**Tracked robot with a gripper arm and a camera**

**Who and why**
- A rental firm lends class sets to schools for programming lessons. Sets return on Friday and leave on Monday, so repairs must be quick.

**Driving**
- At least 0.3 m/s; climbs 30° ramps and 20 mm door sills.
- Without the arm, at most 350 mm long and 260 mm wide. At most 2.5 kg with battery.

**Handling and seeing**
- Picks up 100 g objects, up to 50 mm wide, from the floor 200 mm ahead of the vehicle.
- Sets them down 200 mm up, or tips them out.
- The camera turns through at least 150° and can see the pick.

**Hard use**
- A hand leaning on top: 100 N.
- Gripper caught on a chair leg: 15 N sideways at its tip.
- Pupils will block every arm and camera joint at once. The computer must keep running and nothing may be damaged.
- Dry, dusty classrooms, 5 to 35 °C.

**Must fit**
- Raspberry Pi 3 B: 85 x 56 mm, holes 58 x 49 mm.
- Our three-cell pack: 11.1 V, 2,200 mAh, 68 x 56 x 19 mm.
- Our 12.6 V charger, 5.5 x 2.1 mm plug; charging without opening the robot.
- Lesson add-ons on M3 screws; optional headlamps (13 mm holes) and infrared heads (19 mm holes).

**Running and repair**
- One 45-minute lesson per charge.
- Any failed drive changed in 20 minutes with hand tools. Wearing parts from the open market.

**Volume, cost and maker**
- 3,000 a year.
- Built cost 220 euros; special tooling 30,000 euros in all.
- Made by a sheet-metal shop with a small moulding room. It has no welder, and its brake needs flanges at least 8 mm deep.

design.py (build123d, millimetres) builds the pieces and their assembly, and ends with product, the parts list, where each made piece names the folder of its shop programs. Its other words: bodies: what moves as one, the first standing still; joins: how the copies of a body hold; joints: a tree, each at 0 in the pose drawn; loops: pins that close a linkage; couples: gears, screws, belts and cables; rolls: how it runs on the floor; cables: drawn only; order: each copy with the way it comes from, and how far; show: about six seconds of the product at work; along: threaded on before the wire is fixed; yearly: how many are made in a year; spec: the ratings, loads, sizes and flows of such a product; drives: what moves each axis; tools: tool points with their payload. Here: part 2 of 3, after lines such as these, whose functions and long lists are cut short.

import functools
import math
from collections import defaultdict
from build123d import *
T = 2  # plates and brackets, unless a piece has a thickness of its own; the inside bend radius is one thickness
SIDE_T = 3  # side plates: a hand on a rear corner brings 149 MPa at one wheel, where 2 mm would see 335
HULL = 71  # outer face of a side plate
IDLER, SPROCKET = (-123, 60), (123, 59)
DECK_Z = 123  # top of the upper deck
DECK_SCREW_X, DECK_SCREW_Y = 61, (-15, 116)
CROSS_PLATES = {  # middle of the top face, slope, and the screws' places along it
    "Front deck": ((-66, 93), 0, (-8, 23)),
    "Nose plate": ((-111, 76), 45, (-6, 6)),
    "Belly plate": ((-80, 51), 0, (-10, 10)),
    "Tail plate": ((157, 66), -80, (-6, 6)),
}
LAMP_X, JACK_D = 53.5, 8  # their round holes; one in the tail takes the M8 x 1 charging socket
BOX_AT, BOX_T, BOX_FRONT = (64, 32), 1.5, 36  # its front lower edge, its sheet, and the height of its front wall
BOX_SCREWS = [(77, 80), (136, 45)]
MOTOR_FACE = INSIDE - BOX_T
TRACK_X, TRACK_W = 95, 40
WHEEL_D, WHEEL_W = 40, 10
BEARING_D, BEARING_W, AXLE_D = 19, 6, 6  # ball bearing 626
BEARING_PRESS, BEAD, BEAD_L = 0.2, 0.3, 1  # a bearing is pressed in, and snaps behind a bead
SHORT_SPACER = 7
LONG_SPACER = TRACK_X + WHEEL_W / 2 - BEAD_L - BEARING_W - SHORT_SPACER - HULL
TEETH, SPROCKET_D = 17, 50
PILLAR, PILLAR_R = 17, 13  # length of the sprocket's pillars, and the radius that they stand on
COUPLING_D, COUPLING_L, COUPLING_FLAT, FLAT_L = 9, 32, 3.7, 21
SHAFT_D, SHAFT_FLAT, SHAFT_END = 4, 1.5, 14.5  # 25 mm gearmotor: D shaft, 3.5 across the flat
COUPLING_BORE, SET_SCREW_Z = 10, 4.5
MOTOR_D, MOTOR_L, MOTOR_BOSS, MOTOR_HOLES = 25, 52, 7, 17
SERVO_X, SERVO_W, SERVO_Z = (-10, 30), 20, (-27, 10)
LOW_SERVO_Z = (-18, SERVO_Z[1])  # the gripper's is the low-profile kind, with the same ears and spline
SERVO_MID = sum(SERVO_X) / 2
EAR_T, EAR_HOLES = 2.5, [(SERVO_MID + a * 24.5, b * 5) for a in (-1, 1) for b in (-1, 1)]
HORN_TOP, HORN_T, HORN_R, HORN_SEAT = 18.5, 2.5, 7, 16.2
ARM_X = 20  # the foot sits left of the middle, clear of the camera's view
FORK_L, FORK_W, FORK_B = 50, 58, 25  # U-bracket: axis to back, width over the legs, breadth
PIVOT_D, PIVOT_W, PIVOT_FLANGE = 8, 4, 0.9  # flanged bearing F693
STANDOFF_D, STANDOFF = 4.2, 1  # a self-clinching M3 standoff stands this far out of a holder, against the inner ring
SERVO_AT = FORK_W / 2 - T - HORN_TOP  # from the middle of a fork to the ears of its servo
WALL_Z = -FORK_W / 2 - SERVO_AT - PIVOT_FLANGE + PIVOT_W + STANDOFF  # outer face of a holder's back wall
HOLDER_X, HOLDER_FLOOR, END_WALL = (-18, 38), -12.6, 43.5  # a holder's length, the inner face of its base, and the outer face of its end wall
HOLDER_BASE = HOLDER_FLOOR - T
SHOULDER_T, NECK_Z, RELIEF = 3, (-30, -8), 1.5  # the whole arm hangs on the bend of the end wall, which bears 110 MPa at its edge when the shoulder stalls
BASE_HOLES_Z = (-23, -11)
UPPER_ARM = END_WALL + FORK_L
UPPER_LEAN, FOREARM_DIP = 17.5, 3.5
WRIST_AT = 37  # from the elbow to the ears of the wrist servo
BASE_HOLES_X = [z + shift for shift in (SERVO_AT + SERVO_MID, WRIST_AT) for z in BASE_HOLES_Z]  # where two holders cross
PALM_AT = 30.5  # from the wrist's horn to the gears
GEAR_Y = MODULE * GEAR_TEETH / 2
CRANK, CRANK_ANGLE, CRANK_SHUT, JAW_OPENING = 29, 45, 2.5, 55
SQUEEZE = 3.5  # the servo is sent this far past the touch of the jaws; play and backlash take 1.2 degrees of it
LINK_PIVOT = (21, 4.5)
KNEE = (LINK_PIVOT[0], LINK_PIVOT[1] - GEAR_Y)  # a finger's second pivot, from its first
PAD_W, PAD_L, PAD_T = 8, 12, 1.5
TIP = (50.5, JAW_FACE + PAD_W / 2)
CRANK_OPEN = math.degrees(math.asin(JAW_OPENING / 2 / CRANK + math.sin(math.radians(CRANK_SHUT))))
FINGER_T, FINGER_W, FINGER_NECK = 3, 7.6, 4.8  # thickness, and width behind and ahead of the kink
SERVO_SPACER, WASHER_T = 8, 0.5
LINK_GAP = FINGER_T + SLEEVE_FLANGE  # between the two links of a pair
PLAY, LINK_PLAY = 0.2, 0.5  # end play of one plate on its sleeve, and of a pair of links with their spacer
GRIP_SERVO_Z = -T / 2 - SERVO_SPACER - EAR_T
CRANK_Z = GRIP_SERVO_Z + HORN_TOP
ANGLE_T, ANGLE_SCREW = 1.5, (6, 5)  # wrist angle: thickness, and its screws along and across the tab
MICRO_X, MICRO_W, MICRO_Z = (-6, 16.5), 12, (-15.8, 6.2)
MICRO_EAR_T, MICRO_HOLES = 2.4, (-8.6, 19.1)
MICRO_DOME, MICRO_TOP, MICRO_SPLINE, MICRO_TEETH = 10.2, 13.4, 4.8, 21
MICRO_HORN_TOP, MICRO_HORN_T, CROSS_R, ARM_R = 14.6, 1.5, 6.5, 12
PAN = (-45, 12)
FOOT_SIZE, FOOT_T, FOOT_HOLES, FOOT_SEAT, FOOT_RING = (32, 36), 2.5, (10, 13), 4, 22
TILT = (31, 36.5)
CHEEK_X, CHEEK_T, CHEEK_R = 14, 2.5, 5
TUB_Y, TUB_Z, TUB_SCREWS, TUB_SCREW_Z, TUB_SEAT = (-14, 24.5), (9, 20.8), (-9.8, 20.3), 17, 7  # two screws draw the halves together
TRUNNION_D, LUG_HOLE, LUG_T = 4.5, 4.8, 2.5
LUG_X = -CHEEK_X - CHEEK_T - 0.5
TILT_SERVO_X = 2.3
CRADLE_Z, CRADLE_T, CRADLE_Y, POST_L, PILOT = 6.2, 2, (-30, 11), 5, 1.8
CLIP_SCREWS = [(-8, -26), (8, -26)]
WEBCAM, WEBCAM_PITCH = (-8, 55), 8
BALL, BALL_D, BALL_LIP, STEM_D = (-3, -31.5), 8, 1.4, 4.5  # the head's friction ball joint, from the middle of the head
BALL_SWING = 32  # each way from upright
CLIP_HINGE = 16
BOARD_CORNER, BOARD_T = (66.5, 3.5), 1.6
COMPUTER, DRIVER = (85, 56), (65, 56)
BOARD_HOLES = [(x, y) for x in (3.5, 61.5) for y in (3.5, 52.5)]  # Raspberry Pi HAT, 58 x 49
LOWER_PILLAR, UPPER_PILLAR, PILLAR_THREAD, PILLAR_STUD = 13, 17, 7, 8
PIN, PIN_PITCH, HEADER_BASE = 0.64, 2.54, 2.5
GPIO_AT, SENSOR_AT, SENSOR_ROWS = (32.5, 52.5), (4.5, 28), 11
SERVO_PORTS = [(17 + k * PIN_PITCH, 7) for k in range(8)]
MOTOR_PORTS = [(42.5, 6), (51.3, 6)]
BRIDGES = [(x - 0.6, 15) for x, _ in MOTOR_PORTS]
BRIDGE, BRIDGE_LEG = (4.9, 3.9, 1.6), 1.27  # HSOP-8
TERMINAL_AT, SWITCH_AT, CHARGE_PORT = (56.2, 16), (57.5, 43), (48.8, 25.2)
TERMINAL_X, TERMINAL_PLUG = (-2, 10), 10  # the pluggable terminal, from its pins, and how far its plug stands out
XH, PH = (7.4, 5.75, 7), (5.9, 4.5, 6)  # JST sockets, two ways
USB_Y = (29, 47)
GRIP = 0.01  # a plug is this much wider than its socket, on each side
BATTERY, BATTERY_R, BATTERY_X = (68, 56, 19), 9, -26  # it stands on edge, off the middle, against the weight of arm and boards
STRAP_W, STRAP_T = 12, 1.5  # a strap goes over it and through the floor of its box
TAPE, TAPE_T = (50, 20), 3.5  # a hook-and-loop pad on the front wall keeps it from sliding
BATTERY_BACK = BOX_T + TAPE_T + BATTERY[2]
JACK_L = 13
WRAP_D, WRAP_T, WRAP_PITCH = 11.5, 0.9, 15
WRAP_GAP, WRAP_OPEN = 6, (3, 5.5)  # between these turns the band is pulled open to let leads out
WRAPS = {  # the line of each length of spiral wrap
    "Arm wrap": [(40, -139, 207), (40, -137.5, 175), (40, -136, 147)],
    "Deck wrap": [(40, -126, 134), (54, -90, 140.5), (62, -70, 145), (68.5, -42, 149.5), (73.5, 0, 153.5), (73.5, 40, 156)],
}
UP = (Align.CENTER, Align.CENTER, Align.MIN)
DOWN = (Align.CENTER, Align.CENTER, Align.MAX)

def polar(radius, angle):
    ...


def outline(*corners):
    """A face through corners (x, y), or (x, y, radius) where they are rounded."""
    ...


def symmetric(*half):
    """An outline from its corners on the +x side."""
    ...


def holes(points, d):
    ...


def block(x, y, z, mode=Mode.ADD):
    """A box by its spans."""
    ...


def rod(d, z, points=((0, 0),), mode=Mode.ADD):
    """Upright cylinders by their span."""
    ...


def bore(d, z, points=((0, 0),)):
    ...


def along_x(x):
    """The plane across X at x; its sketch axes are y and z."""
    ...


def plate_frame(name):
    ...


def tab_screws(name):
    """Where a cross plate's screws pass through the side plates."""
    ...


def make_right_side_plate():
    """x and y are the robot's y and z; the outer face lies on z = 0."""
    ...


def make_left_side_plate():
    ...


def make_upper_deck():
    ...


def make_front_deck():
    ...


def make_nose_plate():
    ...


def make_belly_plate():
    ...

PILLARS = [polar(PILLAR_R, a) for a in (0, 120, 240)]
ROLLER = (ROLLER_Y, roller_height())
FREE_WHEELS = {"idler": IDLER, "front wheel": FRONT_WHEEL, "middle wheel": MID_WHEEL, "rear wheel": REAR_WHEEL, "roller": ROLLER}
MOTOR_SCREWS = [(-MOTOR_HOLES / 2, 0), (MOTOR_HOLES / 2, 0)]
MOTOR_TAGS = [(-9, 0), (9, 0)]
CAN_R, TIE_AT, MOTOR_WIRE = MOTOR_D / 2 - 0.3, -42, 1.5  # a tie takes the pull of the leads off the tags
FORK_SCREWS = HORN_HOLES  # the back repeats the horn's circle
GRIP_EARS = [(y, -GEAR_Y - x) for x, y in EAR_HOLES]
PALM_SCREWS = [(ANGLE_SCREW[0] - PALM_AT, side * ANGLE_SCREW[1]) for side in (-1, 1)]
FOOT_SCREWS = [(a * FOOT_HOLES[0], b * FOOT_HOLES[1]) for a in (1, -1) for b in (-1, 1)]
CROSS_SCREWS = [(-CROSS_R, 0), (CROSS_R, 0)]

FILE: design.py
def make_cradle():
    """Its origin lies on the tilt axis."""
    (y0, y1), inside = CRADLE_Y, CHEEK_X - 0.5
    with BuildPart() as cradle:
        with BuildSketch(Plane.XY.offset(CRADLE_Z)):
            add(outline((inside, y0, 4), (inside, y1, 2), (-inside, y1, 2), (-inside, CHEEK_R, 1), (LUG_X - LUG_T, CHEEK_R), (LUG_X - LUG_T, -CHEEK_R),
                        (-inside, -CHEEK_R, 1), (-inside, y0, 4)))
            holes(CLIP_SCREWS, 2.4)
        extrude(amount=CRADLE_T)
        for y in MICRO_HOLES:  # posts for the servo's ears
            with BuildSketch(Plane.XY.offset(CRADLE_Z)):
                with Locations((TILT_SERVO_X - POST_L / 2, -y)):
                    Rectangle(POST_L + 0.14, 4.6)
            extrude(amount=-CRADLE_Z - 2.4, taper=0.65)
        with BuildSketch(Plane.XY.offset(CRADLE_Z)):
            with Locations((LUG_X - LUG_T / 2, 0)):
                Rectangle(LUG_T, 2 * CHEEK_R)
        extrude(amount=-CRADLE_Z - CHEEK_R + 0.4, taper=0.65)
        fillet(cradle.edges().filter_by(Axis.X).group_by(Axis.Z)[0], 4.5)
        for y, d, x0, x1 in ((0, LUG_HOLE, LUG_X - LUG_T, LUG_X), *[(-y, PILOT, TILT_SERVO_X - POST_L - 1, TILT_SERVO_X + 1) for y in MICRO_HOLES]):
            with BuildSketch(along_x(x0)):
                with Locations((y, 0)):
                    Circle(d / 2)
            extrude(amount=x1 - x0, mode=Mode.SUBTRACT)
    return cradle.part


# ---------------------------------------------------------------- webcam: its head looks along -y

BAND, BARREL = 9, 27  # half widths of the bright middle and of the whole head


def make_webcam_barrel(seams=True):
    with BuildPart() as barrel:
        for x, deep, high in ((BAND, 12.5, 15), (18, 12.2, 14.8), (24, 11.7, 14.5), (26.2, 11.1, 14), (BARREL, 10.2, 13.3)):
            with BuildSketch(along_x(x)):
                Ellipse(deep, high)
        loft(ruled=True)
        if seams:
            for z in ((13.2, 16), (-16, -13.2)):  # where the front and rear shells meet
                block((BAND, BARREL - 1), (-0.15, 0.15), z, Mode.SUBTRACT)
            with BuildSketch(Plane.XZ.offset(8)):  # window of the pilot lamp
                with Locations((17, 7)):
                    Circle(0.6)
            extrude(amount=5, mode=Mode.SUBTRACT)
    return barrel.part


def make_webcam_cap():
    with BuildPart() as cap:
        for x, deep, high in ((BARREL, 9.2, 12.5), (BARREL + 0.7, 8.4, 11.7)):
            with BuildSketch(along_x(x)):
                Ellipse(deep, high)
        loft()
    return cap.part


def make_webcam_bezel():
    barrel = make_webcam_barrel(False)
    with BuildPart() as bezel:
        with BuildSketch(along_x(0)):
            Ellipse(12.8, 15.3)
        extrude(amount=BAND, both=True)
        with BuildSketch():  # focus ring
            add(outline((0, -6), (13.2, -6), (13.2, -13.8, 1), (11, -14.5), (9.2, -19, 1.5), (6.5, -20), (6.5, -17), (0, -17)))
        revolve(axis=Axis.Y)
        with BuildSketch(Plane.XZ.offset(14.5)):  # its grip notches
            with PolarLocations(11, 10):
                Circle(1.1)
        extrude(amount=5, mode=Mode.SUBTRACT)
        with BuildSketch(Plane.XZ.offset(6)):  # microphone
            with Locations((13, -8)):
                Circle(3.6)
        extrude(amount=7)
        with BuildSketch(Plane.XZ.offset(13)):
            with Locations((13.8, -8.4)):
                Circle(1.1)
        extrude(amount=-1.5, mode=Mode.SUBTRACT)
        for turn in (0, 180):
            add(barrel, rotation=(0, 0, turn), mode=Mode.SUBTRACT)
        with BuildSketch(along_x(0)):  # snapshot button
            add(outline((-8, 10), (-8, 14.6, 1), (-1, 16, 6), (3, 15.6, 0.5), (3, 10)))
        extrude(amount=BAND - 1, both=True)
        block((-5, 5), (BALL[0] - 5, BALL[0] + 5), (-16, -13.5), Mode.SUBTRACT)  # seat of the stem
    return bezel.part


def make_webcam_lens():
    with BuildPart() as lens:
        with BuildSketch():
            add(outline((0, -17), (6.5, -17), (6.5, -20.5, 0.5), (4.6, -20.5), (3.6, -19), (2, -19.6), (0, -19.8)))
        revolve(axis=Axis.Y)
    return lens.part


def make_webcam_stem():
    with BuildPart() as stem:
        with Locations((0, *BALL)):
            Sphere(BALL_D / 2)
        rod(STEM_D, (BALL[1], -20), [(0, BALL[0])])
        with Locations((0, BALL[0], -13.5)):
            Cone(3.6, 4.9, 6.5, align=DOWN)
    return stem.part


HEAD = Location((0, *WEBCAM), (-WEBCAM_PITCH, 0, 0))


def make_webcam_clip():
    """The folded clip with the socket of the ball joint, in the cradle's frame."""
    z = CRADLE_Z + CRADLE_T
    with BuildPart() as clip:
        with BuildSketch(along_x(0)):
            add(outline((-32, z), (-32, z + 15.5, 7), (-10, z + 17, 25), (CLIP_HINGE, z + 7), (CLIP_HINGE, z)))
            with Locations((CLIP_HINGE, z + 3.4)):
                Circle(3.8)
            add(outline((-29.5, z + 2.5, 1), (-29.5, z + 13.2, 5), (-10.5, z + 14.5, 22), (CLIP_HINGE - 6, z + 7.2, 1), (CLIP_HINGE - 6, z + 2.5, 1)), mode=Mode.SUBTRACT)
            add(outline((-40, z), (25, z), (25, z - 2), (-40, z - 2)), mode=Mode.SUBTRACT)
        extrude(amount=20, both=True)
        with BuildSketch(Plane.XY.offset(z)):
            add(symmetric((19.5, -32.01, 4), (19.5, -22, 20), (CHEEK_X - 0.5, 7), (CHEEK_X - 0.5, CLIP_HINGE + 5)))
        extrude(amount=20, mode=Mode.INTERSECT)
        block((-15, 15), (-30, -14), (z + 1, z + 13))  # spring box
        with BuildSketch(Plane.XZ.offset(31.3)):  # grip pad
            add(symmetric((10, z), (10, z + 10.5, 3)))
        extrude(amount=2, mode=Mode.SUBTRACT)
        for side in (-1, 1):  # hinge pin
            with BuildSketch(along_x(side * (CHEEK_X - 0.5))):
                with Locations((CLIP_HINGE, z + 3.4)):
                    Circle(1.8)
            extrude(amount=0.8, both=True, mode=Mode.SUBTRACT)
        bore(PILOT, (z, z + 6), CLIP_SCREWS)  # the clip is sold without these holes, which are drilled through the cradle at assembly
        ball = (HEAD * Pos(0, *BALL)).position
        rod(BALL_D + 3, (ball.Z - BALL_D / 2 - 1.5, ball.Z + BALL_LIP), [(0, ball.Y)])
        with Locations(ball):
            Sphere(BALL_D / 2, mode=Mode.SUBTRACT)
    return clip.part


def make_usb_plug():
    """Type A; it goes in along -x."""
    with BuildPart() as plug:
        block((0, 22), (-7.5, 7.5), (-3.7, 3.7))
        fillet(plug.edges().filter_by(Axis.X), 2)
        block((-10, 0), (-6, 6), (-2.25 - GRIP, 2.25 + GRIP))
        with BuildSketch(along_x(22)):
            Circle(2.8)
        extrude(amount=8, taper=4)
    return plug.part


# ---------------------------------------------------------------- boards, plugs and battery

def bare_board(size):
    with BuildPart() as board:
        with BuildSketch():
            RectangleRounded(*size, 3, align=Align.MIN)
            holes(BOARD_HOLES, 2.7)
        extrude(amount=BOARD_T)
    return board.part


def make_driver_board():
    return bare_board(DRIVER)


def make_computer_board():
    return bare_board(COMPUTER)


USB_FACE, USB_Z = COMPUTER[0] + 2, (4, 12)


def make_computer_sockets():
    """From the top of the computer: network, two double USB, HDMI, power, and the card slot below."""
    with BuildPart() as sockets:
        block((USB_FACE - 21, USB_FACE), (2.3, 18.2), (0, 13.5))
        block((USB_FACE - 14, USB_FACE), (4.4, 16.1), (2.5, 10.5), Mode.SUBTRACT)
        for y in USB_Y:
            block((USB_FACE - 17, USB_FACE), (y - 7, y + 7), (0, 16))
            for z in USB_Z:
                block((USB_FACE - 10, USB_FACE), (y - 6, y + 6), (z - 2.25, z + 2.25), Mode.SUBTRACT)
        for x, wide, high, deep in ((32, 15, 6.2, 11), (10.6, 7.6, 2.8, 5)):
            block((x - wide / 2, x + wide / 2), (-1, deep), (0, high))
            block((x - wide / 2 + 0.5, x + wide / 2 - 0.5), (-1, deep - 2), (0.5, high - 0.5), Mode.SUBTRACT)
        block((1.5, 13.5), (21.5, 34.5), (-BOARD_T - 1.6, -BOARD_T))
        block((0, 12.5), (22.5, 33.5), (-BOARD_T - 1.2, -BOARD_T - 0.3), Mode.SUBTRACT)
    return sockets.part


def pin_grid(columns, rows):
    return [((i - (columns - 1) / 2) * PIN_PITCH, (j - (rows - 1) / 2) * PIN_PITCH) for i in range(columns) for j in range(rows)]


def pins(points, height, size=PIN, mode=Mode.ADD):
    with Locations(*points):
        Box(size, size, height, align=UP, mode=mode)


def pin_header(columns, rows):
    with BuildPart() as header:
        Box(columns * PIN_PITCH, rows * PIN_PITCH, HEADER_BASE, align=UP)
        pins(pin_grid(columns, rows), HEADER_BASE + 6)
    return header.part


def pin_socket(columns, rows, height):
    with BuildPart() as socket:
        Box(columns * PIN_PITCH - 0.1, rows * PIN_PITCH, height, align=UP)
        pins(pin_grid(columns, rows), 7, PIN - 2 * GRIP, Mode.SUBTRACT)
    return socket.part


def make_computer_parts():
    """On top of the computer: the 40-pin header, chips, ribbon sockets and the audio jack."""
    with BuildPart() as parts:
        with Locations(GPIO_AT):
            add(pin_header(20, 2))
        for x, y, z in (((20, 34), (24, 38), 1.3), ((52, 61), (31, 40), 1), ((2, 6), (17, 39), 5.5), ((43, 47), (0.5, 22.5), 5.5), ((50, 57), (0, 12.5), 6)):
            block(x, y, (0, z))
        with BuildSketch(Plane.XZ):
            with Locations((53.5, 3)):
                Circle(3)
                Circle(1.8, mode=Mode.SUBTRACT)
        extrude(amount=2.5)
    return parts.part


def make_memory_card():
    with BuildPart() as card:
        block((-2.5, 12.5), (22.5 - GRIP, 33.5 + GRIP), (-1.2, -0.3))
    return card.part


def wire_socket(size):
    x, y, high = size[0] / 2 - 0.8, size[1] / 2 - 0.8, size[2]
    with BuildPart() as socket:
        Box(*size, align=UP)
        block((-x, x), (-y, y), (1.5, high), Mode.SUBTRACT)
        block((-0.75, 0.75), (-y - 1, 0), (1.5, high), Mode.SUBTRACT)  # keyway
    return socket.part


def wire_plug(size):
    x, y, top = size[0] / 2 - 0.8, size[1] / 2 - 0.8, size[2] + 2
    with BuildPart() as plug:
        block((-x - GRIP, x + GRIP), (-y, y), (1.5, top))
        block((-0.7, 0.7), (-y - 0.65, 0), (2, top))
        block((-x - 0.7, x + 0.7), (-y, y), (top - 0.8, top))
    return plug.part


def make_motor_bridge():
    with BuildPart() as chip:
        Box(*BRIDGE, align=UP)
        with GridLocations(BRIDGE_LEG, 1, 4, 1):
            Box(0.4, 6, 0.8, align=UP)
    return chip.part


def make_bridge_sink():
    # A bridge loses 2.3 W at its limit of 2 A
    with BuildPart() as sink:
        Box(6.4, 6.4, 1, align=UP)
        with GridLocations(1.9, 1, 4, 1):
            Box(0.7, 6.4, 5, align=UP)
    return sink.part


def plug_nose(more):
    """Two ways at 5.08; the rounded undersides let the plug in one way only."""
    with BuildSketch() as nose:
        with Locations((0, 5.7)):
            Rectangle(4 * PIN_PITCH + 2 * more, 3.6)
        with Locations((-PIN_PITCH, 3.9), (PIN_PITCH, 3.9)):
            Circle(PIN_PITCH - 0.2)
    return nose.sketch


def make_terminal():
    """The header of a pluggable terminal block; its mouth faces +x."""
    with BuildPart() as terminal:
        block(TERMINAL_X, (-2 * PIN_PITCH - 1, 2 * PIN_PITCH + 1), (0, 8.6))
        extrude(along_x(TERMINAL_X[1]) * plug_nose(0), amount=-8.3, mode=Mode.SUBTRACT)
    return terminal.part


def make_battery_plug():
    """It stays on the battery's leads, which go in along -x."""
    x0, x1 = TERMINAL_X[1], TERMINAL_X[1] + TERMINAL_PLUG
    with BuildPart() as plug:
        with BuildSketch(Plane.XZ):
            add(outline((x0, -1), (x1, -1), (x1, 9), (x1 - 2, 14), (x0 + 2, 14), (x0, 9)))
        extrude(amount=2 * PIN_PITCH, both=True)
        extrude(along_x(x0) * plug_nose(GRIP), amount=-8.2)
        for y in (-PIN_PITCH, PIN_PITCH):
            bore(3.6, (12, 14), [((x0 + x1) / 2, y)])
            block((x1 - 4, x1), (y - 1.6, y + 1.6), (2, 6), Mode.SUBTRACT)
    return plug.part


def make_switch():
    with BuildPart() as switch:
        Box(8.5, 8.5, 8.5, align=UP)
        rod(3.5, (8.5, 10))
        rod(8, (10, 14))
        fillet(switch.edges().group_by(Axis.Z)[-1], 1)
    return switch.part


def make_battery():
    """Three 18650 cells and their protection board in a sleeve; its top lies on z = 0."""
    with BuildPart() as pack:
        Box(*BATTERY, align=DOWN)
        fillet(pack.edges().filter_by(Axis.X), BATTERY_R)
        fillet(pack.faces().filter_by(Axis.X).edges(), 1)
    return pack.part


def make_battery_strap():
    """In the frame of the battery box: up its front wall, over the battery, and down through its floor."""
    top = BOX_T + BATTERY[1]
    across, up = BOX_T + TAPE_T + BATTERY_R, top - BATTERY_R - BOX_FRONT
    lean = math.atan2(across, up) - math.asin(BATTERY_R / math.hypot(across, up))
    loop = outline((0, 0, 2 * BOX_T), (BATTERY_BACK, 0), (BATTERY_BACK, top, BATTERY_R), ((top - BOX_FRONT) * math.tan(lean), top, BATTERY_R), (0, BOX_FRONT))
    with BuildPart() as strap:
        with BuildSketch(along_x(0)):
            add(loop)
            offset(amount=STRAP_T)
            add(loop, mode=Mode.SUBTRACT)
        extrude(amount=STRAP_W / 2, both=True)
        block((-STRAP_W / 2, STRAP_W / 2), (-2 * STRAP_T, -STRAP_T), (6, BOX_FRONT - 2))  # its ends hook together
    return strap.part


def make_charging_socket():
    """For a 5.5 x 2.1 plug; its flange lies on z = 0"""
    with BuildPart() as socket:
        rod(JACK_D + 2, (0, 2))
        rod(JACK_D, (-8, 0))
        rod(6.5, (-JACK_L, 0))
        bore(5.7, (-7.5, 2))
        rod(2, (-7.5, 0.5))
    return socket.part


def make_tape():
    with BuildPart() as tape:
        Box(*TAPE, TAPE_T, align=DOWN)
    return tape.part


def wrap_line(name):
    return Edge.make_spline([Vector(p) for p in WRAPS[name]])


def make_wrap(name):
    """A band wound round the leads, drawn through ten sections a turn."""
    line, half, sections = wrap_line(name), WRAP_PITCH / 2 - 0.5, []
    along = half
    while along <= line.length - half:
        turns = len(sections) / 10
        centre, way = line.position_at(along / line.length), line.tangent_at(along / line.length)
        out = way.cross(Vector(1, 0, 0)).normalized().rotate(Axis((0, 0, 0), way), 360 * turns)
        sections.append(Wire.make_polygon([centre + way * a * half + out * (WRAP_D / 2 - b * WRAP_T) for a, b in ((-1, 0), (1, 0), (1, 1), (-1, 1))]))
        along += (WRAP_PITCH + WRAP_GAP * (name == "Deck wrap" and WRAP_OPEN[0] <= turns < WRAP_OPEN[1])) / 10
    return Solid.make_loft(sections)


# ---------------------------------------------------------------- screws and nuts

HEADS = {  # across and high
    "ISO7045": {2: (4, 1.6), 2.5: (5, 2.1), 3: (5.6, 2.4), 4: (8, 3.1), 5: (9.5, 3.7), 6: (12, 4.6)},
    "ISO7380": {3: (5.7, 1.65), 4: (7.6, 2.2)},
    "TAPPING": {1.7: (3.2, 1.4), 2.2: (4.2, 1.8)},
}
NUTS = {("ISO4032", 3): (5.5, 2.4, 0), ("ISO4035", 3): (5.5, 1.5, 0), ("ISO4035", 8): (13, 4, 0), ("ISO10511", 3): (5.5, 2.4, 4), ("ISO10511", 6): (10, 5.2, 7)}


@functools.cache
def make_screw(standard):
    kind, size = standard.split()
    d, length = map(float, size.lstrip("M").split("x"))
    across, high = HEADS[kind][d]
    rim, crown = (0.15 * high, 0.2 * across) if kind == "ISO7380" else (0.45 * high, 0.3 * across)
    taper, point = (0.8 * d, 0.1 * d) if kind == "TAPPING" else (0.1 * d, 0.4 * d)
    with BuildPart() as screw:
        with BuildSketch(Plane.XZ):
            with BuildLine():
                Polyline((crown, high), (0, high), (0, -length), (point, -length), (d / 2, taper - length), (d / 2, 0), (across / 2, 0), (across / 2, rim))
                SagittaArc((across / 2, rim), (crown, high), -0.1 * high)
            make_face()
        revolve(axis=Axis.Z)
        with BuildSketch(Plane.XY.offset(high)):
            if kind == "ISO7380":
                RegularPolygon(0.31 * d, 6, major_radius=False)
            else:
                for turn in (0, 90):
                    Rectangle(0.5 * across, 0.12 * across, rotation=turn)
        extrude(amount=-0.6 * high, mode=Mode.SUBTRACT)
    return screw.part


@functools.cache
def make_nut(standard):
    kind, size = standard.split()
    d = float(size.lstrip("M").split("x")[0])
    flats, high, collar = NUTS[kind, d]
    with BuildPart() as nut:
        with BuildSketch():
            RegularPolygon(flats / 2, 6, major_radius=False)
        extrude(amount=high)
        with BuildSketch(Plane.XZ):
            edge = 0.06 * flats
            add(outline((0, 0), (flats / 2 - 0.05, 0), (0.6 * flats, 1.3 * edge), (0.6 * flats, high - 1.3 * edge), (flats / 2 - 0.05, high), (0, high)))
        revolve(axis=Axis.Z, mode=Mode.INTERSECT)
        if collar:
            with Locations((0, 0, high)):
                Cone(0.47 * flats, 0.4 * flats, collar - high, align=UP)
        bore(d, (0, max(high, collar)))
    return nut.part


def make_square_nut():
    """The servo's case stops it from turning, so it needs no spanner."""
    with BuildPart() as nut:
        Box(7, 7, 3.2, align=UP)
        bore(4, (0, 3.2))
    return nut.part


def make_set_screw():
    with BuildPart() as screw:
        rod(3, (-3, 0))
        chamfer(screw.edges().group_by(Axis.Z)[0], 0.35)
        with BuildSketch():
            RegularPolygon(0.75, 6, major_radius=False)
        extrude(amount=-1.2, mode=Mode.SUBTRACT)
    return screw.part


FASTENERS = {  # standard, finish; screws in metal that have no lock nut are set with medium threadlocker, as is the set screw
    "Axle bolt": ("ISO7045 M6x40", "stainless steel"), "Axle nut": ("ISO10511 M6", "zinc steel"),
    "Frame screw": ("ISO7045 M3x8", "zinc steel"), "Short screw": ("ISO7045 M3x6", "zinc steel"), "Nut": ("ISO4032 M3", "zinc steel"),
    "Sprocket screw": ("ISO7045 M5x8", "zinc steel"), "Button screw": ("ISO7380 M3x6", "zinc steel"), "Thin nut": ("ISO4035 M3", "zinc steel"),
    "Motor screw": ("ISO7045 M3x6", "blackened steel"), "Bearing screw": ("ISO7045 M3x8", "zinc steel"), "Socket nut": ("ISO4035 M8x1", "zinc steel"),
    "Ear screw": ("ISO7045 M4x10", "zinc steel"), "Black ear screw": ("ISO7380 M4x10", "blackened steel"),
    "Horn screw": ("ISO7045 M2.5x5", "zinc steel"), "Cradle screw": ("TAPPING 2.2x7", "zinc steel"),
    "Palm screw": ("ISO7380 M3x8", "blackened steel"), "Spacer screw": ("ISO7380 M3x16", "blackened steel"),
    "Pivot screw": ("ISO7045 M3x16", "zinc steel"), "Knee screw": ("ISO7045 M3x14", "zinc steel"), "Pad screw": ("ISO7045 M3x5", "zinc steel"), "Lock nut": ("ISO10511 M3", "zinc steel"),
    "Tub screw": ("TAPPING 2.2x13", "blackened steel"), "Small horn screw": ("TAPPING 1.7x5", "zinc steel"), "Spline screw": ("ISO7045 M2x4", "zinc steel"),
    "Pillar screw": ("ISO7045 M2.5x8", "white plastic"),
}


# ---------------------------------------------------------------- where each copy goes, and in what order

PLACES, BODIES, JOINS, JOINTS, COUPLES, LOOPS, DRIVES, ORDER = defaultdict(list), {"frame": []}, [], [], [], [], [], []
WHERE = {}


def frame(origin, x, z):
    return Plane(origin, x_dir=x, z_dir=z).location


def spot(place, x=0.0, y=0.0, z=0.0):
    return [round(v, 3) for v in (place * Pos(x, y, z)).position]


def way(place, x=0, y=0, z=1):
    return [round(v, 5) for v in (place * Pos(x, y, z)).position - place.position]


def copy(piece, body, place):
    PLACES[piece].append(place)
    name = f"{piece}-{len(PLACES[piece])}"
    BODIES.setdefault(body, []).append(name)
    WHERE[name] = place
    return name


def put(steps, names, side=None, travel=20):
    """One step of the assembly; without a side, the copies come along their own z."""
    steps.append({"put": list(names), "from": side or way(WHERE[names[0]]), "travel": travel})
    return names


def fit(steps, piece, body, place, points=((0, 0),), z=0.0, under=False, side=None, travel=20, turn=0):
    """Puts a copy at each of the points of a frame, at height z; under turns them over."""
    places = [place * Pos(x, y, z) * Rot(180 * under, 0, turn) for x, y in points]
    return put(steps, [copy(piece, body, p) for p in places], side, travel)


def bolt(steps, body, place, points, top, bottom, screw="Frame screw", nut="Nut", room=4, turn=0):
    """Screws whose heads bear at top, and nuts that bear at bottom."""
    fit(steps, screw, body, place, points, top)
    fit(steps, nut, body, place, points, bottom, under=True, travel=room, turn=turn)


def group(name):
    ORDER.append({"group": name, "steps": []})
    return ORDER[-1]["steps"]


def hinge(name, on, moves, at, axis, span=None):
    JOINTS.append({"name": name, "type": "hinge", "on": on, "moves": moves, "at": at, "axis": axis, **({"range": span} if span else {})})


def limit(span, other, within):
    """The controller keeps the last joint inside span while the other joint is within the given angles."""
    JOINTS[-1].setdefault("limited", []).append({"to": span, "while": {other: within}})


def drive(joint, parts, rated, peak, speed):
    DRIVES.append({"joint": joint, "by": list(parts), "rated": rated, "peak": peak, "speed": speed, "brake": False})


WORLD = Location()
SIDES = {"left": 1, "right": -1}


def outward(side, x, point, turn=0.0):
    """A frame at x on one side of the hull, with z pointing out."""
    return frame((side * x, *point), (0, *polar(1, turn)), (side, 0, 0))


ARM_FOOT = plate_frame("Nose plate") * Pos(ARM_X, 0, 0)
BOX = Pos(0, *BOX_AT)
JACK = plate_frame("Tail plate") * Pos(-LAMP_X, 0, 0)


def bolt_tabs(plate, side, room):
    for point in tab_screws(plate):
        bolt(ORDER, "frame", outward(side, HULL, point, CROSS_PLATES[plate][1]), [(0, 0)], 0, -SIDE_T - T, room=room)


def fit_fork(steps, body, inner_body, place):
    """The bearing is pressed into the bare fork, with an anvil behind the leg."""
    fork, = fit(steps, "Fork", body, place)
    seat = place * frame((-FORK_W / 2 - PIVOT_FLANGE, 0, FORK_L), (0, 0, 1), (1, 0, 0))
    ring, _ = put(steps, [copy("Pivot outer ring", body, seat), copy("Pivot inner ring", inner_body, seat)], way(seat, z=-1))
    JOINS.append([ring, fork, "press"])


def build_hull():
    motors, steps = {}, group("battery box")
    fit(steps, "Battery box", "frame", BOX)
    for name, side in SIDES.items():
        motor = outward(side, MOTOR_FACE, SPROCKET)
        motors[name] = [copy("Gearmotor", "frame", motor), copy("Motor shaft", f"{name} sprocket", outward(side, MOTOR_FACE, SPROCKET, SPROCKET_TURN))]
        steps.append({"put": motors[name], "path": [[-side * (SHAFT_END + 1), 0, 0], [0, 0, 45]]})
        fit(steps, "Motor screw", "frame", motor, MOTOR_SCREWS, BOX_T)
        tie = copy("Motor tie", "frame", frame(spot(motor, z=TIE_AT), (0, 1, 0), (1, 0, 0)))
        steps.append({"put": [tie], "in_place": "tied"})
        JOINS.append([tie, motors[name][0], "tie"])
    steps = group("nose")
    fit(steps, "Nose plate", "frame", plate_frame("Nose plate"))
    fit_fork(steps, "frame", "upper arm", ARM_FOOT)
    bolt(steps, "frame", ARM_FOOT, FORK_SCREWS, T, -T)
    put(ORDER, ["@battery box"], [0, 0, 1])
    for name, side in SIDES.items():
        put(ORDER, [copy(f"{name.title()} side plate", "frame", frame((side * HULL, 0, 0), (0, 1, 0), (1, 0, 0)))], [side, 0, 0], 30)
        for point in BOX_SCREWS:
            bolt(ORDER, "frame", outward(side, HULL, point), [(0, 0)], 0, -SIDE_T - BOX_T, room=25)
        if name == "left":
            put(ORDER, ["@nose"], [-1, 0, 0])
        bolt_tabs("Nose plate", side, 25)
    for plate, toward in (("Front deck", [0, 0, 1]), ("Belly plate", [0, 0, -1]), ("Tail plate", [0, 1, 0])):
        fit(ORDER, plate, "frame", plate_frame(plate), side=toward, travel=40)
        for side in SIDES.values():
            bolt_tabs(plate, side, 60)
    fit(ORDER, "Charging socket", "frame", JACK)
    fit(ORDER, "Socket nut", "frame", JACK, z=-T, under=True, travel=JACK_L - T + 0.5)
    return motors


SPROCKET_TURN = 4.5 * 360 / TEETH  # a tooth gap lies straight behind the shaft


def build_running_gear(name, side, motor):
    body, outer = f"{name} sprocket", TRACK_X + PILLAR / 2
    axis = outward(side, outer, SPROCKET, SPROCKET_TURN)
    fit(ORDER, "Coupling", body, axis, z=-COUPLING_L)
    put(ORDER, [copy("Set screw", body, axis * Pos(SHAFT_FLAT + 3, 0, SET_SCREW_Z - COUPLING_L) * Rot(0, 90, 0))], travel=6)
    steps = group(body)
    inner, = fit(steps, "Inner sprocket disc", body, axis, z=-PILLAR - T)
    fit(steps, "Sprocket pillar", body, axis, PILLARS, -PILLAR)
    fit(steps, "Short screw", body, axis, PILLARS, -PILLAR - T, under=True)
    disc, = fit(steps, "Outer sprocket disc", body, axis)
    fit(steps, "Short screw", body, axis, PILLARS, T)
    put(ORDER, ["@" + body], [side, 0, 0], 30)
    fit(ORDER, "Sprocket screw", body, axis, z=T)
    hinge(f"{name} track", "frame", body, spot(axis), [1, 0, 0])
    # 0.327 N m an ampere, less 0.1 A at no load and a quarter lost in the gears: rated at 1.5 A, peak at the bridge's limit of 2 A
    drive(f"{name} track", motor, 0.34, 0.46, 1200)
    track, face = f"Track-{len(PLACES['Track']) + 1}", TRACK_X + WHEEL_W / 2 - HULL
    for what, point in FREE_WHEELS.items():
        body, axle = f"{name} {what}", outward(side, HULL, point)
        steps = group(body)
        wheel, = fit(steps, "Wheel", body, axle, z=face)
        seat = axle * Pos(0, 0, face - BEAD_L - BEARING_W)
        ring, _ = put(steps, [copy("Bearing outer ring", body, seat), copy("Bearing inner ring", "frame", seat)])
        fit(steps, "Axle bolt", "frame", axle, z=face - BEAD_L, travel=45)
        fit(steps, "Short spacer", "frame", axle, z=LONG_SPACER + SHORT_SPACER, under=True, travel=40)
        fit(steps, "Long spacer", "frame", axle, side=[-side, 0, 0], travel=30)
        put(ORDER, ["@" + body], [side, 0, 0])
        fit(ORDER, "Axle nut", "frame", axle, z=-SIDE_T, under=True, travel=10)
        JOINS.extend([ring, wheel, how] for how in ("press", "snap"))
        hinge(body, "frame", body, spot(seat, z=BEARING_W / 2), [1, 0, 0])
        COUPLES.append({"follows": body, "drive": f"{name} track", "between": [wheel, inner if point == ROLLER else disc], "belt": track})
    ORDER.append({"put": [copy("Track", "frame", Pos(side * TRACK_X, 0, 0))], "in_place": "wound"})


SHOULDER = ARM_FOOT * Pos(0, 0, FORK_L)
UPPER = Location(SHOULDER.position, (UPPER_LEAN, 0, 0))  # z runs up the upper arm
FOREARM = Location((UPPER * Pos(0, 0, UPPER_ARM)).position, (90 + FOREARM_DIP, 0, 0))  # z runs forward, y up
SHOULDER_SERVO, ELBOW_SERVO = (link * frame((SERVO_AT, 0, 0), (0, 0, 1), (1, 0, 0)) for link in (UPPER, FOREARM))
WRIST_HOLDER = FOREARM * Pos(-SERVO_MID, -2 * HOLDER_BASE, WRIST_AT)
WRIST_SERVO = WRIST_HOLDER * Pos(2 * SERVO_MID, 0, 0) * Rot(0, 0, 180)
WRIST = WRIST_HOLDER * Pos(2 * SERVO_MID, 0, HORN_TOP)  # on the horn; z forward, x left
GRIPPER = WRIST * frame((0, 0, PALM_AT), (0, 0, 1), (1, 0, 0))
GRIP_SERVO = GRIPPER * Pos(0, -GEAR_Y, GRIP_SERVO_Z) * Rot(0, 0, -90)


def fit_servo(steps, place, case_body, shaft_body, shaft_place, side, kind="Servo"):
    return put(steps, [copy(kind, case_body, place), copy(f"{kind} output", shaft_body, shaft_place)], side, 30)


def screw_ears(steps, body, holder_place, t=T):
    for screw, y in (("Black ear screw", -1), ("Ear screw", 1)):
        for point in (p for p in EAR_HOLES if p[1] * y > 0):
            bolt(steps, body, holder_place, [point], EAR_T, -t, screw, "Ear nut", room=7)


def fit_horn(steps, body, place):
    fit(steps, "Horn", body, place, travel=6)
    fit(steps, "Button screw", body, place, z=HORN_SEAT)


def fit_holder(steps, piece, standoff, body, servo, t=T):
    """The standoff is pressed into the bare holder, from inside."""
    bracket, = fit(steps, piece, body, servo)
    JOINS.append([*fit(steps, standoff, body, servo, z=WALL_Z + t, under=True, side=way(servo), travel=8), bracket, "press"])


def close_fork(body, holder_body, servo, horn):
    """One leg of a fork is screwed to the horn, and the bearing in the other to the holder's standoff."""
    fit(ORDER, "Bearing screw", holder_body, servo, z=WALL_Z - STANDOFF - PIVOT_W, under=True)
    fit(ORDER, "Horn screw", body, horn, [(-HORN_R, 0), (HORN_R, 0)], HORN_TOP + T)


def build_palm():
    """The palm's two screws line up both angles, and are tightened once the angles sit on the horn."""
    steps = group("palm")
    fit(steps, "Palm", "palm", GRIPPER, z=-T / 2)
    for turn, side in ((0, 1), (180, -1)):
        fit(steps, "Wrist angle", "palm", WRIST, side=way(GRIPPER, z=side), turn=turn)
    bolt(steps, "palm", GRIPPER, PALM_SCREWS, T / 2 + ANGLE_T, -T / 2 - ANGLE_T, "Palm screw", turn=90)

def build_gripper(steps):
    """The bare palm goes on the wrist first, while a driver still reaches the horn."""
    top = CRANK_Z + T
    put(steps, ["@palm"], way(WRIST))
    fit(steps, "Horn screw", "palm", WRIST, [(-HORN_R, 0), (HORN_R, 0)], ANGLE_T)
    fit(steps, "Spacer screw", "palm", GRIPPER, GRIP_EARS, T / 2)
    fit(steps, "Servo spacer", "palm", GRIPPER, GRIP_EARS, -T / 2, under=True)
    levers = {side: GRIPPER * Pos(0, side * GEAR_Y, 0) * Rot(0, 0, side * CRANK_ANGLE) for side in (-1, 1)}
    horn = levers[-1] * Pos(0, 0, GRIP_SERVO_Z)
    servo = fit_servo(steps, GRIP_SERVO, "palm", "drive crank", horn, way(GRIPPER, z=-1), "Gripper servo")
    fit(steps, "Washer", "palm", GRIPPER, GRIP_EARS, GRIP_SERVO_Z, under=True, travel=5)
    fit(steps, "Nut", "palm", GRIPPER, GRIP_EARS, GRIP_SERVO_Z - WASHER_T, under=True, travel=4)
    fit_horn(steps, "drive crank", horn)
    cranks = [fit(steps, "Drive crank", "drive crank", levers[-1], z=CRANK_Z)[0]]
    fit(steps, "Horn screw", "drive crank", levers[-1], [(-HORN_R, 0), (HORN_R, 0)], top)
    fit(steps, "Crank spacer", "palm", levers[1], z=T / 2)
    cranks += fit(steps, "Idle crank", "idle crank", levers[1], z=CRANK_Z)
    fit(steps, "Pivot sleeve", "palm", levers[1], z=CRANK_Z)
    bolt(steps, "palm", levers[1], [(0, 0)], top + PLAY, -T / 2, "Pivot screw", "Lock nut")
    axis = way(GRIPPER, z=-1)
    for side, name in ((-1, "drive"), (1, "idle")):
        pin = GRIPPER * Pos(polar(CRANK, CRANK_ANGLE)[0], side * (GEAR_Y + polar(CRANK, CRANK_ANGLE)[1]), 0)
        link = GRIPPER * Pos(LINK_PIVOT[0], side * LINK_PIVOT[1], 0) * Rot(0, 0, side * CRANK_ANGLE)
        knee, tip = (pin * Pos(x, side * y, 0) for x, y in (KNEE, TIP))
        finger, links, flipped, low = f"{name} finger", f"{name} links", side < 0, CRANK_Z - LINK_GAP
        face = low + FINGER_T
        fit(steps, "Finger link", links, link, z=T / 2, side=way(link, x=1, z=0))
        fit(steps, "Link spacer", links, link, z=T / 2 + T, side=way(link, x=1, z=0))
        fit(steps, "Flanged sleeve", finger, pin, z=face, side=way(pin, z=-1), travel=4)
        fit(steps, "Finger", finger, pin, z=face if flipped else low, under=flipped, side=way(pin, y=side, z=0))
        fit(steps, "Short screw", finger, pin, z=top + PLAY)
        fit(steps, "Flanged sleeve", finger, knee, z=face)
        fit(steps, "Finger link", links, link, z=CRANK_Z)
        fit(steps, "Link sleeve", "palm", link, z=T / 2)
        bolt(steps, "palm", link, [(0, 0)], top + LINK_PLAY, -T / 2, "Pivot screw", "Lock nut")
        fit(steps, "Pivot sleeve", finger, knee, z=low, under=True)
        bolt(steps, finger, knee, [(0, 0)], top + PLAY, low - T - PLAY, "Knee screw", "Lock nut")
        fit(steps, "Finger pad", finger, tip, z=face + PAD_T * flipped, under=flipped, side=way(tip))
        fit(steps, "Pad screw", finger, tip, z=face + PAD_T)
        hinge("gripper" if flipped else "idle crank", "palm", f"{name} crank", spot(levers[side], z=CRANK_Z), axis,
              [CRANK_SHUT - SQUEEZE - CRANK_ANGLE, round(CRANK_OPEN - CRANK_ANGLE, 1)] if flipped else None)
        hinge(finger, f"{name} crank", finger, spot(pin, z=CRANK_Z), axis)
        hinge(links, "palm", links, spot(link, z=low), axis)
        LOOPS.append({"between": [links, finger], "at": spot(knee, z=low), "axis": axis})
    COUPLES.append({"follows": "idle crank", "drive": "gripper", "ratio": -1, "between": cranks[::-1]})
    drive("gripper", servo, 0.45, 0.9, 350)


def build_arm():
    steps, back = group("upper arm"), UPPER * Pos(0, 0, END_WALL)
    fit_holder(steps, "Shoulder holder", "Shoulder standoff", "upper arm", SHOULDER_SERVO, SHOULDER_T)
    fit_fork(steps, "upper arm", "forearm", back)
    fit(steps, "Thin nut", "upper arm", back, [(-HORN_R, 0), (HORN_R, 0)], -SHOULDER_T, under=True, side=way(back, y=-1, z=0))
    fit(steps, "Frame screw", "upper arm", back, [(-HORN_R, 0), (HORN_R, 0)], T)
    horn = ARM_FOOT * frame((SERVO_AT, 0, FORK_L), (0, 0, 1), (1, 0, 0))
    servo = fit_servo(steps, SHOULDER_SERVO, "upper arm", "frame", horn, way(SHOULDER_SERVO, y=1, z=0), "Shoulder servo")
    screw_ears(steps, "upper arm", SHOULDER_SERVO, SHOULDER_T)
    fit_horn(steps, "frame", horn)
    put(ORDER, ["@upper arm"], way(UPPER), 40)
    close_fork("frame", "upper arm", SHOULDER_SERVO, horn)
    hinge("shoulder", "frame", "upper arm", spot(UPPER), [1, 0, 0], [-62, 118])
    drive("shoulder", servo[::-1], 0.75, 1.5, 350)

    build_palm()
    steps = group("forearm")
    fit_holder(steps, "Servo holder", "Elbow standoff", "forearm", ELBOW_SERVO)
    fit(steps, "Servo holder", "forearm", WRIST_HOLDER, side=way(FOREARM, y=1, z=0))
    base = WRIST_HOLDER * frame((0, HOLDER_BASE, 0), (1, 0, 0), (0, 1, 0))
    # Only thin nuts fit above the elbow's servo; each bears 1900 N and carries 45.
    bolt(steps, "forearm", base, [(x, -z) for x in BASE_HOLES_X[:2] for z in BASE_HOLES_Z], T, -T, "Button screw", "Thin nut")
    horn = back * frame((SERVO_AT, 0, FORK_L), (0, 0, 1), (1, 0, 0))
    servo = fit_servo(steps, ELBOW_SERVO, "forearm", "upper arm", horn, way(ELBOW_SERVO, y=1, z=0))
    screw_ears(steps, "forearm", ELBOW_SERVO)
    fit_horn(steps, "upper arm", horn)
    wrist_servo = fit_servo(steps, WRIST_SERVO, "forearm", "palm", WRIST_SERVO, way(WRIST_HOLDER, y=1, z=0))
    screw_ears(steps, "forearm", WRIST_HOLDER)
    fit_horn(steps, "palm", WRIST_SERVO)
    hinge("elbow", "upper arm", "forearm", spot(FOREARM), [1, 0, 0], [-103, 77])
    limit([-35, 77], "shoulder", [-62, -45])  # keeps the folded gripper off the driver board and the webcam, wherever that looks
    limit([-65, 77], "shoulder", [-45, -20])  # keeps it off the webcam
    limit([-103, 45], "shoulder", [65, 118])  # keeps the lowered gripper off the nose plate, the belly and the tracks
    drive("elbow", servo[::-1], 0.5, 1.0, 350)
    hinge("wrist", "forearm", "palm", spot(WRIST), way(WRIST), [-90, 90])
    drive("wrist", wrist_servo, 0.5, 1.0, 350)
    build_gripper(steps)
    put(ORDER, ["@forearm"], way(UPPER), 40)
    close_fork("upper arm", "forearm", ELBOW_SERVO, horn)


FOOT = Pos(*PAN, DECK_Z)
TUB = FOOT * Pos(0, 0, FOOT_SEAT + MICRO_HORN_TOP - MICRO_TOP)
CRADLE = TUB * Pos(0, *TILT)
PAN_SERVO = TUB * frame((0, 0, MICRO_TOP), (0, 1, 0), (0, 0, -1))
TILT_SERVO = CRADLE * frame((TILT_SERVO_X, 0, 0), (0, -1, 0), (1, 0, 0))
HEAD_AT = CRADLE * HEAD


def build_camera():
    steps = group("webcam")
    cradle, = fit(steps, "Cradle", "cradle", CRADLE)
    halves = [HEAD_AT, HEAD_AT * Rot(0, 0, 180)]
    clip, stem, *_ = put(steps, [copy("Webcam clip", "cradle", CRADLE), *[copy(f"Webcam {piece}", "head", HEAD_AT) for piece in ("stem", "bezel", "lens")],
                                 *[copy(piece, "head", half) for piece in ("Webcam barrel", "Webcam cap") for half in halves]])
    fit(steps, "Cradle screw", "cradle", CRADLE, CLIP_SCREWS, CRADLE_Z, under=True)

    steps = group("camera foot")
    fit(steps, "Camera foot", "frame", FOOT)
    fit(steps, "Cross horn", "frame", PAN_SERVO, side=[0, 0, 1])
    fit(steps, "Small horn screw", "frame", FOOT, CROSS_SCREWS, FOOT_SEAT + MICRO_HORN_T)

    steps = group("camera mount")
    fit(steps, "Right pan half", "tub", TUB)
    put(steps, ["@webcam"], [-1, 0, 0], 4)
    tilt = put(steps, [copy("Micro servo", "cradle", TILT_SERVO), copy("Micro output", "tub", TILT_SERVO)], travel=35)
    fit(steps, "Cradle screw", "cradle", TILT_SERVO, [(x, 0) for x in MICRO_HOLES], MICRO_EAR_T)
    pan = put(steps, [copy("Micro servo", "tub", PAN_SERVO), copy("Micro output", "frame", PAN_SERVO)], [1, 0, 0])
    fit(steps, "Left pan half", "tub", TUB, side=[1, 0, 0])
    fit(steps, "Tub screw", "tub", TUB * along_x(0).location, [(y, TUB_SCREW_Z) for y in TUB_SCREWS], TUB_SEAT)
    fit(steps, "Arm horn", "tub", TILT_SERVO, travel=6)
    fit(steps, "Spline screw", "tub", TILT_SERVO, z=MICRO_HORN_TOP)
    fit(steps, "Small horn screw", "tub", TILT_SERVO, [(ARM_R, 0)], MICRO_HORN_TOP)
    put(steps, ["@camera foot"], [0, 0, -1])
    fit(steps, "Spline screw", "frame", PAN_SERVO, z=MICRO_HORN_TOP)
    hinge("pan", "frame", "tub", spot(TUB), [0, 0, 1], [-90, 90])
    drive("pan", pan[::-1], 0.06, 0.16, 545)
    hinge("tilt", "tub", "cradle", spot(CRADLE), [-1, 0, 0], [-3, 126])  # of the servo's 180 degrees, the pan servo in front and the deck behind leave these
    limit([-3, 60], "pan", [-90, -10])  # keeps the head off the boards and the main switch, however it is aimed
    drive("tilt", tilt, 0.06, 0.16, 545)
    # The head is aimed by hand on its ball. Tipped forward for work, it lets the tilt servo sweep from 35 degrees below the horizon to straight up;
    # a pick from the floor lies 26 below. Only the ball's pitch is listed
    hinge("aim", "cradle", "head", spot(HEAD_AT, 0, *BALL), [1, 0, 0], [WEBCAM_PITCH - BALL_SWING, WEBCAM_PITCH + BALL_SWING])
    JOINTS[-1]["holds_by"] = [stem, clip]


BOARDS = frame((*BOARD_CORNER, DECK_Z), (0, 1, 0), (0, 0, 1))
COMPUTER_TOP = BOARDS * Pos(0, 0, LOWER_PILLAR + BOARD_T)
DRIVER_TOP = COMPUTER_TOP * Pos(0, 0, UPPER_PILLAR + BOARD_T)
USB_PLUG = COMPUTER_TOP * Pos(USB_FACE, USB_Y[0], USB_Z[1])
SERVO_PLUG = 14


PACK = BOX * frame((BATTERY_X, BOX_T, BOX_T + BATTERY[1] / 2), (1, 0, 0), (0, -1, 0))  # on the inside of the front wall; y up


def build_battery():
    tape, = fit(ORDER, "Battery tape", "frame", PACK, [(0, BATTERY_R + (TAPE[1] - BATTERY[1]) / 2)], side=[0, 0, 1], travel=40)
    battery, = fit(ORDER, "Battery", "frame", PACK, z=-TAPE_T, side=[0, 0, 1], travel=90)
    strap = copy("Battery strap", "frame", BOX * Pos(BATTERY_X, 0, 0))
    ORDER.append({"put": [strap], "in_place": "threaded"})
    # The tape is two glued halves that hook together; with the strap undone, the battery pulls off by hand
    JOINS.extend([piece, other, how] for piece, how in ((tape, "glue"), (strap, "tie")) for other in ("Battery box-1", battery))


def build_deck():
    steps, under = group("upper deck"), Pos(0, 0, DECK_Z - T)
    fit(steps, "Upper deck", "frame", under)
    fit(steps, "Lower pillar", "frame", BOARDS, BOARD_HOLES)
    fit(steps, "Pillar screw", "frame", BOARDS, BOARD_HOLES, -T, under=True)
    put(steps, ["@camera mount"], [0, 0, 1])
    fit(steps, "Frame screw", "frame", FOOT, FOOT_SCREWS[:2], -T, under=True)
    fit(steps, "Nut", "frame", FOOT, FOOT_SCREWS[:2], FOOT_T, travel=4)
    put(ORDER, ["@upper deck"], [0, 0, 1], 40)
    for y, toward in zip(DECK_SCREW_Y, (-1, 1)):
        corners = [(side * DECK_SCREW_X, y) for side in (1, -1)]
        fit(ORDER, "Nut", "frame", under, corners, -SIDE_T, under=True, side=[0, toward, 0], travel=25, turn=90)
        fit(ORDER, "Frame screw", "frame", under, corners, T)


def build_boards():
    below = COMPUTER_TOP * Pos(0, 0, -BOARD_T)
    computer, *fitted = put(ORDER, [copy("Computer board", "frame", below), *[copy(piece, "frame", COMPUTER_TOP) for piece in ("Computer sockets", "Computer parts")]])
    JOINS.extend([part, computer, "solder"] for part in fitted)
    # Card and plugs are held by the spring of their contacts and pull out by hand
    JOINS.append([*fit(ORDER, "Memory card", "frame", below, side=[0, -1, 0]), fitted[0], "press"])
    fit(ORDER, "Upper pillar", "frame", COMPUTER_TOP, BOARD_HOLES)
    steps = group("driver")
    board, = fit(steps, "Driver board", "frame", DRIVER_TOP, z=-BOARD_T)
    middle = (sum(x for x, _ in SERVO_PORTS) / len(SERVO_PORTS), SERVO_PORTS[0][1])
    parts = [*fit(steps, "Header socket", "frame", COMPUTER_TOP, [GPIO_AT], HEADER_BASE, side=[0, 0, -1]),
             *fit(steps, "Servo header", "frame", DRIVER_TOP, [middle]),
             *fit(steps, "Motor socket", "frame", DRIVER_TOP, MOTOR_PORTS),
             *fit(steps, "Motor bridge", "frame", DRIVER_TOP, BRIDGES),
             *fit(steps, "Sensor header", "frame", DRIVER_TOP, [SENSOR_AT]),
             *fit(steps, "Terminal", "frame", DRIVER_TOP, [TERMINAL_AT]),
             *fit(steps, "Charge header", "frame", DRIVER_TOP, [CHARGE_PORT]),
             *fit(steps, "Main switch", "frame", DRIVER_TOP, [SWITCH_AT])]
    JOINS.extend([part, board, "solder"] for part in parts)
    JOINS.extend([sink, chip, "glue"] for sink, chip in zip(fit(steps, "Bridge sink", "frame", DRIVER_TOP, BRIDGES, BRIDGE[2]), parts[4:]))
    put(ORDER, ["@driver"], [0, 0, 1])
    fit(ORDER, "Pillar screw", "frame", DRIVER_TOP, BOARD_HOLES)
    for port in SERVO_PORTS[:6]:
        JOINS.append([*fit(ORDER, "Servo plug", "frame", DRIVER_TOP, [port], HEADER_BASE), "Servo header-1", "press"])
    for port, socket in zip(MOTOR_PORTS, parts[2:]):
        JOINS.append([*fit(ORDER, "Motor plug", "frame", DRIVER_TOP, [port]), socket, "press"])
    JOINS.append([*fit(ORDER, "Charge plug", "frame", DRIVER_TOP, [CHARGE_PORT]), "Charge header-1", "press"])
    JOINS.append([*fit(ORDER, "Battery plug", "frame", DRIVER_TOP, [TERMINAL_AT], side=[0, 1, 0], travel=10), "Terminal-1", "press"])
    JOINS.append([*fit(ORDER, "USB plug", "frame", USB_PLUG, side=[0, 1, 0]), "Computer sockets-1", "press"])
    # The wraps hang on the leads alone and move with them; each is listed with the body that it lies beside
    for wrap in WRAPS:
        ORDER.append({"put": [copy(wrap, "upper arm" if wrap == "Arm wrap" else "frame", WORLD)], "in_place": "wound"})


MOTORS = build_hull()
for which, sign in SIDES.items():
    build_running_gear(which, sign, MOTORS[which])
build_arm()
build_camera()
build_battery()
build_deck()
build_boards()


# ---------------------------------------------------------------- leads

CABLES = []
WIRE, PACK_WIRE = 1.2, 2.4  # over the insulation: 22 AWG to the arm's servos, 16 AWG from the battery


def cable(d, finish, points, first, last):
    """A cable through (body, point) pairs that starts along first and ends along last."""
    at = [Vector(point) for _, point in points]
    ways = [Vector(first), *[(b - a).normalized() + (c - b).normalized() for a, b, c in zip(at, at[1:], at[2:])], Vector(last)]
    CABLES.append({"d": d, "finish": finish, "through": [[body, [round(v, 2) for v in p], [round(v, 3) for v in w.normalized()]]
                                                         for (body, _), p, w in zip(points, at, ways)]})


def on(body, *points):
    return [(body, point) for point in points]


def in_wrap(name, lane, spots):
    """Points beside the line of a wrap, at distances along it."""
    line, shift = wrap_line(name), Vector(0, lane, 0) if name == "Arm wrap" else Vector(0, 0, lane)
    return on("upper arm" if name == "Arm wrap" else "frame", *[line.position_at(s / line.length) + shift for s in spots])


def servo_lead(body, servo, grommet, route, port):
    """Ground, plus and signal, from a servo's grommet to its plug."""
    for k, colour in ((1, "#5a2c14"), (0, "#d8321c"), (-1, "#f2861e")):
        start = (body, spot(servo, grommet[0], k * WIRE, grommet[1]))
        end = ("frame", spot(DRIVER_TOP, SERVO_PORTS[port][0], SERVO_PORTS[port][1] - k * PIN_PITCH, HEADER_BASE + SERVO_PLUG))
        cable(WIRE, f"{colour} plastic", [start, *[(b, Vector(p) + Vector(-k * WIRE, 0, 0)) for b, p in route], end], way(servo, x=math.copysign(1, grommet[0]), z=0), (0, 0, -1))


def lay_servo_leads():
    """The servos are ordered with leads that are long enough for every pose; what is over lies in loops by the plugs."""
    # The leads are fast only at their ends, and slide through the wraps; their points are listed with the nearest body
    grommet = (SERVO_X[0] - 2, SERVO_Z[0] + 2.5)
    down_arm = lambda lane: in_wrap("Arm wrap", lane, (3, 20, 40, 58)) + in_wrap("Deck wrap", lane, (3, 18, 40, 65, 85))
    let_out = lambda s: [(body, p - Vector(WIRE, 0, 0)) for body, p in in_wrap("Deck wrap", WRAP_D / 2, [s])]
    onward = lambda lane: in_wrap("Deck wrap", lane, (110, 135, 160, 172))
    over = lambda port, y: spot(DRIVER_TOP, SERVO_PORTS[port][0] + y, SERVO_PORTS[port][1], 23)
    spare = lambda port: on("frame", *[Vector(p) + Vector(0, 0, -1.5 * port) for p in ((53, 16, 176), (51, 38, 175), (44, 47, 173), (38, 38, 173), (45, 27, 179))], Vector(over(port, 0)) + Vector(-5, 0, 1.5))
    servo_lead("palm", GRIP_SERVO, (grommet[0], LOW_SERVO_Z[0] + 2.5), on("palm", (2, -259, 214), (-8, -255, 221), (-12, -250, 235), (-5, -242, 241)) + on("forearm", (6, -231, 240), (28, -219, 243), (46, -206, 238), (48, -188, 228), (44, -166, 218))
               + on("upper arm", (41, -146, 216)) + down_arm(2.1) + let_out(93) + on("frame", (67, -26, 162), (63, 0, 170)) + spare(0), 0)
    servo_lead("forearm", WRIST_SERVO, grommet, on("forearm", (50, -180, 225), (46, -165, 216)) + on("upper arm", (41, -148, 214)) + down_arm(0.7) + let_out(94.5)
               + on("frame", (67, -24, 160.5), (64, 2, 168.5)) + spare(1), 1)
    servo_lead("forearm", ELBOW_SERVO, grommet, on("forearm", (3, -151, 203)) + on("upper arm", (14, -139, 212), (33, -140, 216)) + down_arm(-0.7)
               + onward(-0.7) + on("frame", (73, 56, 160), (69, 64, 169), (64, 57, 178), (61, 43, 181), over(4, 6)), 4)
    servo_lead("upper arm", SHOULDER_SERVO, grommet, on("upper arm", (6, -138, 90), (16, -126, 97), (32, -128, 116), (38, -133, 128))
               + in_wrap("Deck wrap", -2.1, (3, 18, 40, 65, 85)) + onward(-2.1) + on("frame", (72, 48, 164), (66, 42, 179), over(3, 5)), 3)
    behind = lambda z: on("frame", (-26, 54, 144 + z), (-14, 72, 133 + z), (-13, 112, 128 + z), (-7, 122, 128 + z), (-2, 112, 129 + z), (-3, 88, 134 + z),
                          (2, 75, 147 + z), (12, 77, 161 + z), (30, 72, 167 + z), (48, 52, 175 + z))
    servo_lead("tub", PAN_SERVO, (MICRO_X[1], MICRO_Z[0] + 2.5), on("tub", (-43, 44, 152)) + behind(0) + on("frame", over(2, 5)), 2)
    servo_lead("cradle", TILT_SERVO, (MICRO_X[0], MICRO_Z[0] + 2.5), on("cradle", (-55, 58, 159)) + on("tub", (-44, 61, 148)) + behind(-1.5) + on("frame", over(5, 5)), 5)


def lay_power_leads():
    """Motor and charging leads pass over the battery and rise through the middle of the deck. The battery's own hang in a loop ahead of its box, and rise through the side opening."""
    rise = lambda lane: [(lane, 64, 103), (lane, 50, 111), (lane, 44.5, 121), (lane, 47.5, 128), (0.5 + lane, 58, 131), (1 + lane, 78, 140)]
    for k, colour in ((-1, "red plastic"), (1, "black plastic")):
        for side, (x, y) in zip(SIDES.values(), MOTOR_PORTS):
            motor, lane = outward(side, MOTOR_FACE, SPROCKET), 1.6 * side + 0.8 * k
            tag, (tie_x, tie_y, tie_z) = spot(motor, MOTOR_TAGS[k > 0][0], 0, -MOTOR_L - 3), spot(motor, k * MOTOR_WIRE / 2, side * (CAN_R + MOTOR_WIRE / 2), TIE_AT)
            under_tie = [(5.5 * side, (tag[1] + tie_y) / 2, 66), *[(tie_x + side * step, tie_y, tie_z) for step in (-10, -3, 3)], (38 * side, tie_y - 9, 77), (28 * side, 94 + k, 93)]
            cable(MOTOR_WIRE, colour, on("frame", tag, *under_tie, *rise(lane), (12, 82 + lane, 163), (34, 75 + lane, 174),
                                         spot(DRIVER_TOP, x + 1.25 * k + 4, y + 3, 17), spot(DRIVER_TOP, x + 1.25 * k, y, XH[2] + 2)), (-side, 0, 0), (0, 0, -1))
        lane, (x, y) = 0.8 * k - 5, CHARGE_PORT
        cable(MOTOR_WIRE, colour, on("frame", spot(JACK, 1.5 * k, 0, -JACK_L), (k - LAMP_X, 138, 70), (k - 48, 126, 86), (k - 26, 92, 98), *rise(lane), (5, 77 + lane, 163), (26, 66 + k, 175),
                                     spot(DRIVER_TOP, x + k + 2, y + 3, 16), spot(DRIVER_TOP, x + k, y, PH[2] + 2)), way(JACK, z=-1), (0, 0, -1))
        end = spot(DRIVER_TOP, TERMINAL_AT[0] + TERMINAL_X[1] + TERMINAL_PLUG - 4, TERMINAL_AT[1] - k * PIN_PITCH, 4)
        cable(PACK_WIRE, colour, on("frame", spot(PACK, BATTERY[0] / 2, 18 + 1.5 * k, -TAPE_T - BATTERY[2] / 2), *[Vector(p) + Vector(0, 0, 1.5 * k) for p in ((22, 68, 78), (22, 50, 69), (16, 28, 62))],
                                    *[Vector(p) + Vector(-1.2 * k, -1.2 * k, 0) for p in ((16, 10, 67), (23, 5, 79), (43, 8, 102), (48, 14, 115))], (47 + 1.5 * k, 25, 125), (42 + 1.5 * k, 40, 129),
                                    (14, 78 + 1.5 * k, 129), (1, 92 + 1.5 * k, 141), (12, 98 + 1.5 * k, 161), (36, 98 + 1.5 * k, 165), (end[0], 89, 161), end), (1, 0, 0), (0, -1, 0))


def lay_camera_lead():
    cable(3, "black rubber", on("head", spot(HEAD_AT, 12, 9, -9)) + on("cradle", (-33, 61, 188))
          + on("frame", (-34, 80, 168), (-37, 84, 147), (-34, 72, 131), (-22, 63, 128), (-11, 71, 133), (-6, 84, 146), (1, 98, 162), (12, 118, 165), (26, 135, 157), spot(USB_PLUG, 30)),
          way(HEAD_AT, y=1, z=-1), (0, -1, 0))


lay_servo_leads()
lay_power_leads()
lay_camera_lead()

if __name__ == "__main__":
    def copies(piece, shape):
        return [place * shape for place in PLACES[piece]]

    def screws(piece):
        standard = FASTENERS[piece][0]
        return copies(piece, make_screw(standard) if standard.split()[0] in HEADS else make_nut(standard))

    assembly = Compound(children=[
        *copies("Left side plate", make_left_side_plate()),  # Left side plate
        *copies("Right side plate", make_right_side_plate()),  # Right side plate
        *copies("Upper deck", make_upper_deck()),  # Upper deck
        *copies("Front deck", make_front_deck()),  # Front deck
        *copies("Nose plate", make_nose_plate()),  # Nose plate
        *copies("Belly plate", make_belly_plate()),  # Belly plate
